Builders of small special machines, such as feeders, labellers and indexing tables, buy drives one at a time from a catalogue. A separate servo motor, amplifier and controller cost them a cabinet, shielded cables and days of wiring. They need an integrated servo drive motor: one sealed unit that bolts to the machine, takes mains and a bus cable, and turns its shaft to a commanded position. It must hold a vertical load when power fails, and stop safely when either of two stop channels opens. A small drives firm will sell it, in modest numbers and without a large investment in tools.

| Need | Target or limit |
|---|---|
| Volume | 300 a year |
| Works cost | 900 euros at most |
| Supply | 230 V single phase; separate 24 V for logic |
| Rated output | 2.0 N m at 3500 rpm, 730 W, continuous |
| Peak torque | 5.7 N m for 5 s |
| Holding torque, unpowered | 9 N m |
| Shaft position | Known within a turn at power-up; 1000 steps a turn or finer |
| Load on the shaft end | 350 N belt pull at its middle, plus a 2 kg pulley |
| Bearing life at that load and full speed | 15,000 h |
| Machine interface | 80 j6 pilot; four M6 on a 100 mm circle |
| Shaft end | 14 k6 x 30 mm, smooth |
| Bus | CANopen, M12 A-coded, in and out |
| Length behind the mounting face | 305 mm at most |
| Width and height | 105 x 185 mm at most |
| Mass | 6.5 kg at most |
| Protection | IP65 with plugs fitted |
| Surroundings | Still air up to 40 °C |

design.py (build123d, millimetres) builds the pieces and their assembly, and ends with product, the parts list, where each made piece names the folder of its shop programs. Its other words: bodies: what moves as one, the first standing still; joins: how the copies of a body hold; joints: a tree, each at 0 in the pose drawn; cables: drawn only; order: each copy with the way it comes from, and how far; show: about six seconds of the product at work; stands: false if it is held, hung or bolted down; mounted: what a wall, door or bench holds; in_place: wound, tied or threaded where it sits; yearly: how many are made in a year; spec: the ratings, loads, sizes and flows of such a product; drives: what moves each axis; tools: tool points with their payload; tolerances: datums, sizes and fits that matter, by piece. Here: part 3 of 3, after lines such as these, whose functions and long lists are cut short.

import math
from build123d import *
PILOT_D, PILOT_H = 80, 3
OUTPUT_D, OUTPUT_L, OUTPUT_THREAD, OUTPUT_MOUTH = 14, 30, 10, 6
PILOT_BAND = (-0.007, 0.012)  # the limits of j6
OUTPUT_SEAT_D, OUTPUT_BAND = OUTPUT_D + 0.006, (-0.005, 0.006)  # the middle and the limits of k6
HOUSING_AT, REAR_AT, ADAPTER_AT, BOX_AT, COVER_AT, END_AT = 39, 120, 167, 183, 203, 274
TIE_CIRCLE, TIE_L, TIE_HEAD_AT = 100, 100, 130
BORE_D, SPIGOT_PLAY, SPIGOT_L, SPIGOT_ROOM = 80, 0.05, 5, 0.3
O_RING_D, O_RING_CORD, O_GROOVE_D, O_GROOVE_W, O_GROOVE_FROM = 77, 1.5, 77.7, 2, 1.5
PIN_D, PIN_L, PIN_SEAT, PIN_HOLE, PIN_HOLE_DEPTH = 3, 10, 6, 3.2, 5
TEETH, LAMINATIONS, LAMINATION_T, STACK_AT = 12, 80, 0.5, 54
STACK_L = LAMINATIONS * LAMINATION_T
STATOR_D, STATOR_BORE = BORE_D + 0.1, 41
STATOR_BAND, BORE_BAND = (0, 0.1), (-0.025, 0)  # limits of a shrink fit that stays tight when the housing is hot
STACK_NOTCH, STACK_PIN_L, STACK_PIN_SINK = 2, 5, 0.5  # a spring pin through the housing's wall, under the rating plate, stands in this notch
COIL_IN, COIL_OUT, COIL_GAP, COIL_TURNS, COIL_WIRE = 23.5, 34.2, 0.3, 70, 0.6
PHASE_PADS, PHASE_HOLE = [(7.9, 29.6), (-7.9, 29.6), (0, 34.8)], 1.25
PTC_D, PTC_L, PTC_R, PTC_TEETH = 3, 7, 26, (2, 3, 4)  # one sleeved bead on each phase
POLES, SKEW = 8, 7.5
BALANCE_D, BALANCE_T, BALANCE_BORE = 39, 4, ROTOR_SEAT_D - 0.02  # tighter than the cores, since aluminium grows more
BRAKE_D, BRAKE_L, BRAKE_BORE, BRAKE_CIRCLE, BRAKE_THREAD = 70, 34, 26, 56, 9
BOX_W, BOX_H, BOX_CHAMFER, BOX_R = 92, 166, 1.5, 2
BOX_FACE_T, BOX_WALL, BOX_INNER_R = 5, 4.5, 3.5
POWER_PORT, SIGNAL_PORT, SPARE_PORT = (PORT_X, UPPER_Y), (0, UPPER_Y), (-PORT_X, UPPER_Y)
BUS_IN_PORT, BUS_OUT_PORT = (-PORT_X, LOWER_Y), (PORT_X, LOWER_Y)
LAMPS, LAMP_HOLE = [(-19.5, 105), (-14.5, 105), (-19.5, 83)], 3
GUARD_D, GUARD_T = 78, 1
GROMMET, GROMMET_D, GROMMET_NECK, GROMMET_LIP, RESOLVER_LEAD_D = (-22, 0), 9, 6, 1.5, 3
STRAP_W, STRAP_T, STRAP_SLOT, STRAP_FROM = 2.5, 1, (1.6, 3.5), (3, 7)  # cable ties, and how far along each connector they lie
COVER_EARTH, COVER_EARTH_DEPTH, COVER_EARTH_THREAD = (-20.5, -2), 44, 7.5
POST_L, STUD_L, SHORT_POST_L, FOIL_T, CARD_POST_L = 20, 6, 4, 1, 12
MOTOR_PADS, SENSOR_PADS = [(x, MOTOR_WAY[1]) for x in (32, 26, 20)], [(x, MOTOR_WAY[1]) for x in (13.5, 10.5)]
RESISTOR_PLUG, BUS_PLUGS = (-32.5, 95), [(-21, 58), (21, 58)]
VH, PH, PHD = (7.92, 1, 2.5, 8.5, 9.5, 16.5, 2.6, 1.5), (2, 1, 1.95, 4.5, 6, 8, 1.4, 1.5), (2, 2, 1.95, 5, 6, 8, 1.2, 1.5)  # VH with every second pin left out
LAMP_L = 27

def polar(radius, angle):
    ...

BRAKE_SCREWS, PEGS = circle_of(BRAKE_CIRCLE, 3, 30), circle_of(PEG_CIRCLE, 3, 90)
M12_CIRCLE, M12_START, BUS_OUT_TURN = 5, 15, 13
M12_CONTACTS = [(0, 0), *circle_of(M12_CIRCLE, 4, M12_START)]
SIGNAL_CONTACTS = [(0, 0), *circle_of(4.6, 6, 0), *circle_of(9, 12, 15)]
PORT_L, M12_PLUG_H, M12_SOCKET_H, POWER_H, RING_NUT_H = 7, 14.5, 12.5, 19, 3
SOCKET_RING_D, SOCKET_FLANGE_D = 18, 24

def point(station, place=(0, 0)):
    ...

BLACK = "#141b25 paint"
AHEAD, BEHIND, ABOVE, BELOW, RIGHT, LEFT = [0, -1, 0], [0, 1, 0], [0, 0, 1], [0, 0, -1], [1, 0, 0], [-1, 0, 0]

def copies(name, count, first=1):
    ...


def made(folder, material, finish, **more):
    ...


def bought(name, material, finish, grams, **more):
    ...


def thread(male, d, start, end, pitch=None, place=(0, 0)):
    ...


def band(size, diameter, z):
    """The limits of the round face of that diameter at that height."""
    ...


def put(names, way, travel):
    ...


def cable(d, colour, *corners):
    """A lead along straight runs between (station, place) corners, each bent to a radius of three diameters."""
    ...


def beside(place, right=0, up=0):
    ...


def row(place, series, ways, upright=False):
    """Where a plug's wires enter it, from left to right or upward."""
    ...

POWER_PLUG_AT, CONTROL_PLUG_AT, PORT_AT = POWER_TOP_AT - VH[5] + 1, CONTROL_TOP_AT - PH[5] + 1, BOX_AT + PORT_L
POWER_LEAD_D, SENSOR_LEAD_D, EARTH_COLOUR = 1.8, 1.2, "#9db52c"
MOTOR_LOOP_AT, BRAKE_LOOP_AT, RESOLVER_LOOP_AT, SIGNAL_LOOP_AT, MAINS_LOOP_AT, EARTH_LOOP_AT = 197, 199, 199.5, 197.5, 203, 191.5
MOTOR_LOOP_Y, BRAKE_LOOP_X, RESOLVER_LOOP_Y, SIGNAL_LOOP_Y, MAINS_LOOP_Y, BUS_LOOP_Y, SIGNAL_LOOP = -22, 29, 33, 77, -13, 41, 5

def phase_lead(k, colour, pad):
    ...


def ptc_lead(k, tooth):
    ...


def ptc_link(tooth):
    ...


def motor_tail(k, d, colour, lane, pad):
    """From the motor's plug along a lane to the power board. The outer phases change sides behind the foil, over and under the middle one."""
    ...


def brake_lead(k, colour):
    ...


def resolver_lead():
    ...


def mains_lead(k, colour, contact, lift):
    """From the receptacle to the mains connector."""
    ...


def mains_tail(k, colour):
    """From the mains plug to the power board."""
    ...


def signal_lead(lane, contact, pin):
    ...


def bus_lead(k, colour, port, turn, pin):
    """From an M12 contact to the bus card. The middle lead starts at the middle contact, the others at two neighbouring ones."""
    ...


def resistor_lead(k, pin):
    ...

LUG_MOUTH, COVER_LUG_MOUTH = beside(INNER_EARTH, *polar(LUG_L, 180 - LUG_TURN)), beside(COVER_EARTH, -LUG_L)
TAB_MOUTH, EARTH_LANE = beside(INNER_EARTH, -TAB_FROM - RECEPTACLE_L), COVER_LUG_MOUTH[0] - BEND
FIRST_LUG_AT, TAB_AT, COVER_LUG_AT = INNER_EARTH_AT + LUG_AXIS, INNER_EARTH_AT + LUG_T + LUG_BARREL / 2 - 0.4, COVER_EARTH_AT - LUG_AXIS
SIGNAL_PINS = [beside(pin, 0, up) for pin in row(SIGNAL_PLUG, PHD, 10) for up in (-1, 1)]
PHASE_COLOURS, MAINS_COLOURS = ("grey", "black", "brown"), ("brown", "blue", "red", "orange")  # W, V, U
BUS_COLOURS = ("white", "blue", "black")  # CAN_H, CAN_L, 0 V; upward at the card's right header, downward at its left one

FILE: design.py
LEADS = [
    *[phase_lead(*lead) for lead in zip(range(3), PHASE_COLOURS, (PHASE_PADS[0], PHASE_PADS[2], PHASE_PADS[1]))],
    *[motor_tail(k, POWER_LEAD_D, *lead) for k, lead in enumerate(zip(PHASE_COLOURS, MOTOR_PADS, MOTOR_PADS[::-1]))],
    ptc_lead(3, PTC_TEETH[0]), ptc_lead(4, PTC_TEETH[-1]), *[ptc_link(tooth) for tooth in PTC_TEETH[:-1]],
    *[motor_tail(k, SENSOR_LEAD_D, "white", pad, pad) for k, pad in enumerate(SENSOR_PADS, 3)],
    brake_lead(0, "red"), brake_lead(1, "blue"), resolver_lead(),
    *[mains_lead(*lead) for lead in zip(range(4), MAINS_COLOURS, (5, 2, 6, 1), (0, 4, 0, 2))],
    *[mains_tail(*lead) for lead in enumerate(MAINS_COLOURS)],
    cable(POWER_LEAD_D, EARTH_COLOUR, (PORT_AT, POWER_PORT), (FIRST_LUG_AT, POWER_PORT), (FIRST_LUG_AT, LUG_MOUTH)),
    cable(POWER_LEAD_D, EARTH_COLOUR, (TAB_AT, TAB_MOUTH), (TAB_AT, beside(TAB_MOUTH, -7)), (EARTH_LOOP_AT, beside(TAB_MOUTH, -9, -12)), (EARTH_LOOP_AT, (EARTH_LANE, BUS_LOOP_Y)),
          (EARTH_LOOP_AT, (EARTH_LANE, COVER_EARTH[1])), (COVER_LUG_AT, (EARTH_LANE, COVER_EARTH[1])), (COVER_LUG_AT, COVER_LUG_MOUTH)),
    *[resistor_lead(*lead) for lead in enumerate(row(RESISTOR_PLUG, VH, 2, True))],
    *[signal_lead(*lead) for lead in zip(range(-12, 7), sorted(SIGNAL_CONTACTS), SIGNAL_PINS[:16] + SIGNAL_PINS[17:])],
    *[bus_lead(k, colour, port, turn, pin)
      for port, turn, plug, colours in zip((BUS_IN_PORT, BUS_OUT_PORT), (0, BUS_OUT_TURN), BUS_PLUGS, (BUS_COLOURS[::-1], BUS_COLOURS))
      for k, (colour, pin) in enumerate(zip(colours, row(plug, PH, 3, True)))],
]

SEAL = "rotary shaft seal 15 x 30 x 7, type BS, steel case, FKM lips"
BRAKE = "spring-applied servo holding brake 9 N m, 24 V 14 W, floating disc on a hexagon hub, bore 15, 70 x 34"
RESOLVER = "frameless resolver size 15, one speed, 7 V 10 kHz, bore 9.52"
BUS_PLUG = "circular connector M12 A, 5 pins, male, panel, front mount M16 x 1.5, with O-ring and leads, 60 V, 4 A"
BUS_SOCKET = "circular connector M12 A, 5 pins, female, panel, front mount M16 x 1.5, with O-ring and leads, 60 V, 4 A"
RECEPTACLE = "circular power connector M17, 6 + PE, panel, front mount M16 x 1.5, with O-ring and leads, 630 V, 14 A"
SIGNAL_SOCKET = "circular connector M16, 19 pins, female, panel, rear mount, with leads, 60 V, 3 A"
LEAD_PLUGS = {  # what each lead ends in: the bought pair, grams of its header and of its plug, and the board that carries it, if any
    "Mains": ("wire-to-wire connector Molex Micro-Fit+, 4 ways, latching, 600 V 13 A", 1.5, 1.1, None),
    "Motor": ("wire-to-wire connector Molex Micro-Fit+, 5 ways, latching, 600 V 13 A", 1.8, 1.3, None),
    "Resistor": ("wire-to-board connector JST VH, 3 ways with 2 contacts, 250 V 10 A", 0.8, 1.3, "Power board-1"),
    "Signal": ("wire-to-board connector JST PHD, 20 ways, 3 A", 0.7, 0.9, "Control board-1"),
    "Resolver": ("wire-to-board connector JST PH, 6 ways, 2 A", 0.3, 0.4, "Control board-1"),
    "Brake": ("wire-to-board connector JST PH, 2 ways, 2 A", 0.15, 0.15, "Control board-1"),
    "Bus": ("wire-to-board connector JST PH, 3 ways, side entry, 2 A", 0.2, 0.2, "Bus card-1"),
}
MATED = [(f"{name} header-{k}", f"{name} lead plug-{k}", board) for name, (*_, board) in LEAD_PLUGS.items() for k in ((1, 2) if name == "Bus" else (1,))]
PORT = [thread(True, 16, 0, -PORT_L)]
LAMINATION_STACK = copies("Stator lamination", LAMINATIONS)
MAGNETS, COILS, LINERS = copies("Rotor magnet", 2 * POLES), copies("Stator coil", TEETH), copies("Slot liner", TEETH)
WEDGES, SENSORS = copies("Slot wedge", TEETH), copies("PTC sensor", len(PTC_TEETH))
ROTOR_RINGS = ["Balancing ring-1", "Rotor core-1", "Rotor core-2", "Balancing ring-2"]

product = {
    "name": "Integrated servo drive, 90 mm frame, with resolver and holding brake",
    "yearly": 300,
    "pieces": {
        "Front shield": made("front_shield", "aluminium 6061-T6", "aluminium"),
        "Stator housing": made("stator_housing", "aluminium 6063-T6", BLACK),
        "Rear housing": made("rear_housing", "aluminium 6061-T6", BLACK),
        "Adapter": made("adapter", "aluminium 6061-T6", BLACK),
        "Lid": made("lid", "aluminium 5052-H32", BLACK),
        "Box front": made("box_front", "aluminium 6061-T6", BLACK),
        "Cover": made("cover", "aluminium A356", BLACK),
        "Bearing retainer": made("bearing_retainer", "structural steel S355", "zinc steel"),
        "Shaft": made("shaft", "steel C45", "bright steel"),
        "Rotor core": made("rotor_core", "free-cutting steel 11SMnPb30", "steel"),
        "Balancing ring": made("balancing_ring", "aluminium 6061-T6", "aluminium"),
        "Stator lamination": made("lamination", "electrical steel M400-50A", "grey steel"),
        "End insulator": made("end_insulator", "PBT-GF30 V0", "#d8cfb4 plastic"),
        "Slot liner": made("slot_liner", "PET", "#efe9d8 plastic"),  # polyester film faced with aramid paper, class F
        "Slot wedge": made("slot_wedge", "PBT-GF30 V0", "#d8cfb4 plastic"),
        "Shaft guard": made("shaft_guard", "aluminium 5052-H32", "aluminium"),
        "Lid gasket": made("lid_gasket", "foam", "black rubber"),
        "Box gasket": made("box_gasket", "foam", "black rubber"),
        "Thermal pad": made("thermal_pad", "silicone", "#7f9fc0 rubber"),
        "Insulating foil": made("insulating_foil", "PC V0", "#efe9d8 plastic"),
        "Rating plate": made("rating_plate", "PET", "#c8ccd0 plastic"),
        "Winding board": made("winding_board", "FR4", "red"),
        "Power board": made("power_board", "FR4", "green"),
        "Control board": made("control_board", "FR4", "green"),
        "Bus card": made("bus_card", "FR4", "green"),
        "Stator coil": bought(f"enamelled copper wire {COIL_WIRE} mm, grade 2, class H, {COIL_TURNS} turns", "copper", "copper", 20),
        "Rotor magnet": bought("NdFeB loaf magnet N42SH 20 x 12.5 x 3.2, nickel plated", "NdFeB", "nickel", 5.4),
        "Magnet bandage": bought("glass fibre banding tape 0.3 x 10, epoxy impregnated", "glass fibre", "#cfc58f plastic", 3),
        "PTC sensor": bought("PTC thermistor triplet for windings, DIN 44082, 130 C, in sleeves for reinforced insulation, 4 kV, with leads", "ceramic", "blue plastic", 0.15),
        "Seal case": bought(SEAL, "steel", "grey steel", 6),
        "Seal lip": bought(SEAL, "rubber FKM", "#b3262c rubber", 2),
        "Front bearing outer ring": {"bought": "BEARING 6202"},
        "Front bearing inner ring": {"bought": "BEARING 6202"},
        "Rear bearing outer ring": {"bought": "BEARING 6001"},
        "Rear bearing inner ring": {"bought": "BEARING 6001"},
        "Wave spring": bought("wave spring washer for bearing 6001, 27.6 x 23 x 0.3, 40 N", "spring steel", "bright steel", 0.4, flexible=True),
        "Shim": bought("shim ring DIN 988 20 x 28 x 0.2", "spring steel", "bright steel", 0.5),
        "Lead sleeve": bought("silicone-coated glass sleeving, bore 15, wall 0.5, 4 kV", "silicone", "#a5482f rubber", 1.2),
        "Circlip": bought("shaft circlip DIN 471 15 x 1, groove 14.3 x 1.1", "spring steel", "blackened spring steel", 0.7, flexible=True),
        "Brake key": bought("parallel key DIN6885 A 5 x 5 x 12, steel C45", "steel C45", "bright steel", 2.1),
        "Clocking pin": bought(f"slotted spring pin ISO 8752 {PIN_D} x {PIN_L}", "spring steel", "blackened spring steel", 0.35),
        "Stack pin": bought(f"slotted spring pin ISO 8752 {PIN_D} x {STACK_PIN_L}", "spring steel", "blackened spring steel", 0.17),
        "Resolver grommet": bought(f"slit rubber grommet, bore {RESOLVER_LEAD_D}, for a hole of {GROMMET_NECK} in sheet of {GUARD_T}", "rubber NBR", "black rubber", 0.2),
        **{f"{name} tie": bought(f"cable tie {STRAP_W} x 100, heat-stabilised", "PA66", "black plastic", 0.2, flexible=True) for name in ("Motor", "Mains")},
        "Brake body": bought(BRAKE, "steel", "zinc steel", 480, threads=[thread(False, 4, BRAKE_L, BRAKE_L - BRAKE_THREAD, place=place) for place in BRAKE_SCREWS]),
        "Brake armature": bought(BRAKE, "steel", "grey steel", 95),
        "Brake hub": bought(BRAKE, "steel", "bright steel", 21),
        "Brake disc": bought(BRAKE, "steel core with linings", "#4a3f35 plastic", 29),
        "Resolver stator": bought(RESOLVER, "steel", "stainless steel", 60),
        "Resolver rotor": bought(RESOLVER, "steel", "copper", 25),
        "Resolver nut": {"bought": "ISO7040 M8"},
        "O-ring": {"bought": f"ORING {O_RING_D}x{O_RING_CORD}"},
        "Socket O-ring": {"bought": f"ORING {SOCKET_RING_D}x{O_RING_CORD}"},
        "Tie screw": {"bought": f"ISO4762 M4x{TIE_L}", "finish": "blackened steel"},
        "Brake screw": {"bought": "ISO4762 M4x16"},
        "Box screw": {"bought": "ISO4762 M4x35"},
        "Cover screw": {"bought": "ISO4762 M4x16", "finish": "blackened steel"},
        "Retainer screw": {"bought": "ISO4762 M3x10"},
        "Clamp screw": {"bought": "ISO4762 M3x6"},
        "Lid screw": {"bought": "ISO10642 M2x6", "finish": "blackened steel"},
        "Earth screw": {"bought": "ISO7045 M4x8", "finish": "zinc steel"},
        "Control board screw": {"bought": "ISO7045 M3x12"},
        "Card screw": {"bought": "ISO7045 M3x5"},
        "Resistor screw": {"bought": "ISO7045 M3x8"},
        "Rectifier screw": {"bought": "ISO7045 M3x8"},
        "Power board screw": {"bought": "ISO7045 M3x8"},
        "Module screw": {"bought": "ISO7045 M3x10"},
        "Earth washer": {"bought": "ISO7089 M4", "finish": "zinc steel"},
        "Spring washer": bought("spring lock washer M4, DIN 127 B, 4.1 x 7.6 x 0.9", "spring steel", "zinc steel", 0.2),
        "Clamp washer": bought("large or penny washer ISO7093 M3, 9 x 0.8, zinc steel", "steel", "zinc steel", 0.35),
        "Earth lug": bought("bare ring terminal 0.5 to 1.5 mm2, M4", "copper", "tin", 0.6),
        "Earth tab": bought("flat tab 6.3 x 0.8 with an M4 eye", "brass", "tin", 0.7),
        "Earth lead plug": bought("locking flat receptacle 6.3 x 0.8, 0.5 to 1.5 mm2", "brass", "tin", 0.8),
        "Long spacer": bought("brass board spacer M3, 20 long, stud 6, tapped 6 deep", "brass", "brass", 4.4,
                              threads=[thread(True, 3, 0, -STUD_L), thread(False, 3, POST_L, POST_L - STUD_L)]),
        "Short spacer": bought("aluminium round spacer M3 x 4, plain, outside 6", "aluminium", "aluminium", 0.3),
        "Card spacer": bought("brass board spacer M3, 12 long, tapped through", "brass", "brass", 2.1, threads=[thread(False, 3, 0, CARD_POST_L)]),
        # Each screw-in connector and the blanking plug comes with an O-ring under its head, which is not drawn
        "Bus plug shell": bought(BUS_PLUG, "brass", "nickel", 14, threads=PORT),
        "Bus plug insert": bought(BUS_PLUG, "PA66", "black plastic", 1.5),
        "Bus plug pin": bought(BUS_PLUG, "brass", "gold", 0.06),
        "Bus socket shell": bought(BUS_SOCKET, "brass", "nickel", 14, threads=PORT),
        "Bus socket insert": bought(BUS_SOCKET, "PA66", "black plastic", 2),
        "Power receptacle shell": bought(RECEPTACLE, "brass", "nickel", 22, threads=PORT),
        "Power receptacle insert": bought(RECEPTACLE, "PA66", "black plastic", 5),
        "Signal socket shell": bought(SIGNAL_SOCKET, "brass", "nickel", 10, threads=[thread(True, 18, RING_NUT_H, -BOX_FACE_T, 0.75)]),
        "Signal socket insert": bought(SIGNAL_SOCKET, "PBT", "black plastic", 2),
        "Signal socket contact": bought(SIGNAL_SOCKET, "bronze", "gold", 0.014),
        "Signal socket nut": bought(SIGNAL_SOCKET, "brass", "nickel", 2, threads=[thread(False, 18, 0, RING_NUT_H, 0.75)]),
        "Blanking plug": bought("screw plug M16 x 1.5 with O-ring, polyamide, IP68", "PA6", "black plastic", 2.5, threads=PORT),
        "Light guide": bought(f"press-fit light pipe 3 x {LAMP_L}, round head, two sealing barbs", "PC", "clear", 0.2),
        "Power module": bought("IGBT power module STGIPS14K60, 600 V 14 A, three-phase bridge with gate drivers", "epoxy", "black plastic", 13),
        "Rectifier": bought("bridge rectifier GBU8K, 800 V 8 A, insulated case", "epoxy", "black plastic", 3.9),
        "Braking resistor": bought("flat thick-film braking resistor 75 ohm 40 W, 2 kW for 0.1 s, with thermal fuse, 50 x 16 x 3, with leads", "ceramic", "#3c6e4f plastic", 10),
        "Link capacitor": bought("snap-in electrolytic capacitor 560 uF 450 V, 105 C, 35 x 40, ripple 2.1 A at 105 C and 3.5 A at 85 C", "aluminium", "#1f3f8f plastic", 52),
        "Stacking header": bought("board stacker, 24 ways, 2.54 mm pitch, 22 mm posts", "PBT", "black plastic", 2.4),
        "Stacking socket": bought("board-to-board socket, 24 ways, 2.54 mm pitch", "PBT", "black plastic", 1.1),
        "Card header": bought("board stacker, 6 ways, 2.54 mm pitch, 9 mm posts", "PBT", "black plastic", 0.3),
        "Card socket": bought("board-to-board socket, 6 ways, 2.54 mm pitch", "PBT", "black plastic", 0.3),
        **{f"{name} header": bought(f"{pair}, header", "PA66", "#efe6cf plastic", grams) for name, (pair, grams, _, _) in LEAD_PLUGS.items()},
        **{f"{name} lead plug": bought(f"{pair}, housing", "PA66", "white plastic", grams) for name, (pair, _, grams, _) in LEAD_PLUGS.items()},
    },
    "bodies": {
        "frame": ["Front shield-1"],
        "rotor": ["Shaft-1", *ROTOR_RINGS, *MAGNETS, "Magnet bandage-1", "Front bearing inner ring-1", "Rear bearing inner ring-1", *copies("Circlip", 2),
                  "Brake key-1", "Brake hub-1", "Brake disc-1", "Resolver rotor-1", "Resolver nut-1"],
    },
    "joins": [
        *[[a, b, "glue"] for a, b in zip(LAMINATION_STACK, LAMINATION_STACK[1:])],  # bonding varnish
        *[[sheet, "Stator housing-1", "press"] for sheet in LAMINATION_STACK],  # shrink fit
        ["End insulator-1", LAMINATION_STACK[0], "glue"], ["End insulator-2", LAMINATION_STACK[-1], "glue"],
        *[[liner, "End insulator-1", "glue"] for liner in LINERS],
        *[[coil, "End insulator-2", "glue"] for coil in COILS],
        *[[coil, "Winding board-1", "solder"] for coil in COILS],
        *[[wedge, liner, "glue"] for wedge, liner in zip(WEDGES, LINERS)],
        ["Winding board-1", "End insulator-2", "glue"], *[[sensor, COILS[tooth], "glue"] for sensor, tooth in zip(SENSORS, PTC_TEETH)],
        ["Clocking pin-1", "Stator housing-1", "press"], ["Clocking pin-2", "Stator housing-1", "press"], ["Clocking pin-3", "Rear housing-1", "press"],
        ["Stack pin-1", "Stator housing-1", "press"],  # silicone over it seals the hole
        *[[ring, "Shaft-1", "press"] for ring in ROTOR_RINGS],
        *[[magnet, f"Rotor core-{k // POLES + 1}", "glue"] for k, magnet in enumerate(MAGNETS)],
        *[[magnet, "Magnet bandage-1", "glue"] for magnet in MAGNETS],
        ["Front bearing inner ring-1", "Shaft-1", "press"], ["Rear bearing inner ring-1", "Shaft-1", "press"],
        ["Seal case-1", "Front shield-1", "press"], ["Rating plate-1", "Stator housing-1", "glue"],
        ["Lead sleeve-1", "Rear housing-1", "glue"],  # silicone, which also grips the leads in it
        # All screws but the earth screws go in with threadlocker; it is listed for those beside the rotor
        *[[screw, seat, "glue"] for name, seat in (("Retainer screw", "Front shield-1"), ("Brake screw", "Brake body-1"), ("Clamp screw", "Rear housing-1"))
          for screw in copies(name, 3)],  # the retainer's screws are tightened to 1 N m
        *[[f"{name} insert-1", f"{name} shell-1", "press"] for name in ("Bus plug", "Bus socket", "Power receptacle", "Signal socket")],
        *[[pin, "Bus plug insert-1", "press"] for pin in copies("Bus plug pin", len(M12_CONTACTS))],
        *[[contact, "Signal socket insert-1", "press"] for contact in copies("Signal socket contact", len(SIGNAL_CONTACTS))],
        *[[guide, "Box front-1", "press"] for guide in copies("Light guide", len(LAMPS))],
        *[[part, "Power board-1", "solder"] for part in ("Power module-1", "Rectifier-1", "Link capacitor-1", "Link capacitor-2", "Stacking header-1")],
        ["Stacking socket-1", "Control board-1", "solder"], ["Card socket-1", "Control board-1", "solder"], ["Card header-1", "Bus card-1", "solder"],
        *[[can, "Insulating foil-1", "glue"] for can in copies("Link capacitor", 2)],  # a bead of silicone
        *[[header, board, "solder"] for header, _, board in MATED if board],  # by pins that are not drawn
        *[[f"{name} tie-1", held, "tie"] for name in ("Motor", "Mains") for held in (f"{name} header-1", "Shaft guard-1")],
        ["Earth lead plug-1", "Earth tab-1", "press"], ["Resolver grommet-1", "Shaft guard-1", "press"],
        *[[plug, header, "press"] for header, plug, _ in MATED],  # a plug is held by its contacts and its latch, and comes out by hand
    ],
    "tolerances": {
        "Stator lamination": band(STATOR_BAND, STATOR_D, LAMINATION_T / 2), "Stator housing": band(BORE_BAND, BORE_D, STACK_AT + STACK_L / 2),
        "Balancing ring": band("H7", BALANCE_BORE, BALANCE_T / 2),
        "Front shield": band(PILOT_BAND, PILOT_D, -PILOT_H / 2), "Shaft": band(OUTPUT_BAND, OUTPUT_SEAT_D, -OUTPUT_L / 2),
    },
    "joints": [{"name": "shaft", "type": "hinge", "on": "frame", "moves": "rotor", "at": point(0), "axis": AHEAD}],
    "drives": [{"joint": "shaft", "by": ["Stator coil-1", "Rotor magnet-1"], "rated": 2.0, "peak": 5.7, "speed": 3500 * 6, "brake": True}],
    "tools": [{"on": "Shaft-1", "at": point(-OUTPUT_L / 2), "payload_kg": 2}],  # a pulley or coupling; an estimate
    # Supply rails
    #   PE: one wire to the box front, and one that plugs on there from a boss in the cover; the motor's housings are screwed to the box front on bare faces.
    #   325 V DC link, 1120 uF, 450 V, 3 A of ripple in each can: power module (14 A; the motor takes 2.75 A rated and 7.8 A at peak torque),
    #     and chopper (5.2 A and 2 kW at 390 V, against 1.75 kW from braking at peak torque) behind a DC fuse T2A.
    #   24 V DC, 0.3 A and 0.6 A for the brake: signal socket, signal leads, control board, which makes 5 V and 3.3 V of it.
    #   15 V, 80 mA, on the link's minus: an isolated converter on the power board, which stays on with the 24 V, so that the chopper works during a stop.
    # Drivers and inputs
    #   Motor: power module, motor connector, three phase leads to the winding board. An overcurrent stops the module and latches the controller's timer.
    #     U is brown, V black and W grey; in that order they turn the shaft clockwise, as seen from its end.
    #   PTC triplet: two white leads in the motor connector, read on the mains side of the power board and passed over the barrier by an optocoupler.
    #   Heat sink: an NTC on the power board, at a boss of the cover.
    #   Brake: three transistors in series on the control board, for the controller and each stop channel, red and blue leads; a 33 V clamp lets it close fast.
    #   Resolver: carrier amplifier and two difference amplifiers on the control board, one cable of three pairs, whose cores are not drawn
    #   Braking resistors: chopper on the power board; white leads to the inner one, red and orange to the receptacle for an outer one of 150 ohm or more.
    #   The machine's stop button: two channels at the signal socket, each of which alone lights an optocoupler.
    #     The first switches the gate drivers' 15 V, the second their shutdown pin; either closes the brake.
    #   CANopen: transceiver on the bus card, three leads to each M12 connector; after CiA 303-1, contact 3 is 0 V, 4 CAN_H and 5 CAN_L.
    "cables": LEADS,
    "order": [
        {"group": "stator", "steps": [
            {"put": LAMINATION_STACK[:1]}, *[put(sheet, BEHIND, 5) for sheet in LAMINATION_STACK[1:]],
            put("End insulator-1", AHEAD, 10), put("End insulator-2", BEHIND, 10), put(LINERS, BEHIND, 55),
            {"put": COILS, "in_place": "wound"}, put(WEDGES, BEHIND, 55), put(SENSORS, BEHIND, 10), put("Winding board-1", BEHIND, 10)]},
        {"group": "housed stator", "steps": [{"put": ["Stator housing-1"]}, put("@stator", AHEAD, 70), put("Clocking pin-1", AHEAD, 15), put("Clocking pin-2", BEHIND, 15), put("Stack pin-1", RIGHT, 10)]},
        {"group": "rotor", "steps": [
            {"put": ["Shaft-1"]}, *[put(ring, BEHIND, 135) for ring in ROTOR_RINGS],
            *[put(magnet, [-x, 0, y], 10) for k, magnet in enumerate(MAGNETS) for x, y in [polar(1, k // POLES * SKEW + k * 360 / POLES)]],
            {"put": ["Magnet bandage-1"], "in_place": "wound"}, put("Brake key-1", ABOVE, 10)]},
        {"group": "rear housing", "steps": [{"put": ["Rear housing-1"]}, put("O-ring-2", AHEAD, 10), put("Clocking pin-3", AHEAD, 45), put("Shim-1", AHEAD, 45), put("Wave spring-1", AHEAD, 45)]},
        {"group": "adapter", "steps": [{"put": ["Adapter-1"]}, put("O-ring-3", AHEAD, 10)]},
        {"group": "box front", "steps": [
            {"put": ["Box front-1"]},
            put(["Bus plug shell-1", "Bus plug insert-1", *copies("Bus plug pin", len(M12_CONTACTS))], AHEAD, 15),
            put(["Bus socket shell-1", "Bus socket insert-1"], AHEAD, 15), put(["Power receptacle shell-1", "Power receptacle insert-1"], AHEAD, 15),
            put("Socket O-ring-1", BEHIND, 10), put(["Signal socket shell-1", "Signal socket insert-1", *copies("Signal socket contact", len(SIGNAL_CONTACTS))], BEHIND, 30),
            put("Signal socket nut-1", AHEAD, 10), put("Blanking plug-1", AHEAD, 15), put(copies("Light guide", len(LAMPS)), AHEAD, 35),
            put("Earth washer-1", AHEAD, 10), put("Spring washer-1", AHEAD, 10), put("Earth screw-1", AHEAD, 15),
            put("Earth lug-1", BEHIND, 15), put("Earth tab-1", BEHIND, 15), put("Spring washer-2", BEHIND, 15), put("Earth screw-2", BEHIND, 20), put("O-ring-4", AHEAD, 10)]},
        {"group": "power board", "steps": [
            {"put": ["Power board-1"]}, put(["Power module-1", "Rectifier-1"], BEHIND, 10), put([*copies("Link capacitor", 2), "Stacking header-1"], AHEAD, 10),
            put("Resistor header-1", AHEAD, 10)]},
        {"group": "guard", "steps": [{"put": ["Shaft guard-1"]}, put("Resolver grommet-1", LEFT, 25)]},
        {"group": "bus card", "steps": [{"put": ["Bus card-1"]}, put("Card header-1", BEHIND, 10), put(copies("Bus header", 2), AHEAD, 10)]},
        {"group": "control board", "steps": [
            {"put": ["Control board-1"]}, put("Stacking socket-1", BEHIND, 10), put(["Card socket-1", "Signal header-1", "Resolver header-1", "Brake header-1"], AHEAD, 10),
            put(copies("Card spacer", 2), AHEAD, 15), put(copies("Card screw", 2), BEHIND, 15)]},
        {"group": "cover", "steps": [
            {"put": ["Cover-1"]}, put(["Braking resistor-1", "Thermal pad-1"], AHEAD, 55), put(copies("Resistor screw", 2), AHEAD, 55),
            put("Earth lug-2", AHEAD, 55), put("Spring washer-3", AHEAD, 55), put("Earth screw-3", AHEAD, 60),
            put("@power board", AHEAD, 55), put([*copies("Module screw", 2), "Rectifier screw-1"], AHEAD, 55), put(["Power board screw-1", *copies("Long spacer", 4)], AHEAD, 55),
            put("Resistor lead plug-1", AHEAD, 45), put("Insulating foil-1", AHEAD, 25), put(copies("Short spacer", 4), AHEAD, 30),
            put("@control board", AHEAD, 30), put(copies("Control board screw", 4), AHEAD, 25), put("@bus card", AHEAD, 20), put(copies("Card screw", 2, 3), AHEAD, 15),
            # These plugs hang on the leads of motor and box. They lie level with the cover's rim, and go in while it is held 40 mm open
            put([plug for _, plug, board in MATED if board == "Control board-1"], AHEAD, 20), put("Bus lead plug-1", LEFT, 15), put("Bus lead plug-2", RIGHT, 15)]},
        {"put": ["Front shield-1"]},
        put(["Front bearing outer ring-1", "Front bearing inner ring-1"], BEHIND, 35), put("Bearing retainer-1", BEHIND, 25), put(copies("Retainer screw", 3), BEHIND, 30),
        put("O-ring-1", BEHIND, 10), put("@rotor", BEHIND, 80), put("Circlip-1", AHEAD, 50), put(["Seal case-1", "Seal lip-1"], AHEAD, 50),
        put("@housed stator", BEHIND, 145), put(["Brake body-1", "Brake armature-1", "Brake disc-1", "Brake hub-1"], BEHIND, 75), put("Circlip-2", BEHIND, 60),
        put(["Rear bearing outer ring-1", "Rear bearing inner ring-1"], BEHIND, 40), put("@rear housing", BEHIND, 70),
        put(copies("Tie screw", 4), BEHIND, 145), put(copies("Brake screw", 3), BEHIND, 35),
        put(["Resolver stator-1", "Resolver rotor-1"], BEHIND, 30), put("Resolver nut-1", BEHIND, 15),
        put(copies("Clamp washer", 3), BEHIND, 20), put(copies("Clamp screw", 3), BEHIND, 25),
        put("Lead sleeve-1", BEHIND, 15), put("Lid gasket-1", ABOVE, 10), put("Lid-1", ABOVE, 10), put(copies("Lid screw", 4), ABOVE, 15),
        put("@adapter", BEHIND, 30), put("@box front", BEHIND, 25), put("@guard", BEHIND, 25), put(copies("Box screw", 4), BEHIND, 55),
        put(["Motor header-1", "Mains header-1"], BEHIND, 20), {"put": ["Motor tie-1", "Mains tie-1"], "in_place": "tied"}, put("Box gasket-1", BEHIND, 15),
        # The cover's own leads are plugged in the open box front, while the cover lies beside it.
        put(["Motor lead plug-1", "Mains lead plug-1"], BELOW, 12), put("Earth lead plug-1", LEFT, 10),
        put("@cover", BEHIND, 40), put(copies("Cover screw", 4), BEHIND, 85), put("Rating plate-1", RIGHT, 10),
    ],
    "show": [{"move": {"shaft": 90}, "seconds": 0.7}, {"move": {"shaft": 180}, "seconds": 0.7}, {"light": True, "seconds": 0.4},
             {"move": {"shaft": 1080}, "seconds": 2.2}, {"move": {"shaft": 0}, "seconds": 2}],
    "stands": False,
    "mounted": ["Front shield-1"],
    "spec": {
        "grams": 5700,
        "size": [BOX_W, END_AT + OUTPUT_L, BOX_H], "volts": 230, "watts": 730, "ip": 65,  # watts at the shaft
        "mates": [["Front shield-1", "PCD 100"]],
        "loads": [{"on": "Shaft-1", "newtons": 350, "way": BELOW, "at": point(-OUTPUT_L / 2)}, {"joint": "shaft", "newton_metres": 9}],  # a belt's pull, estimated; the brake's torque
    },
}
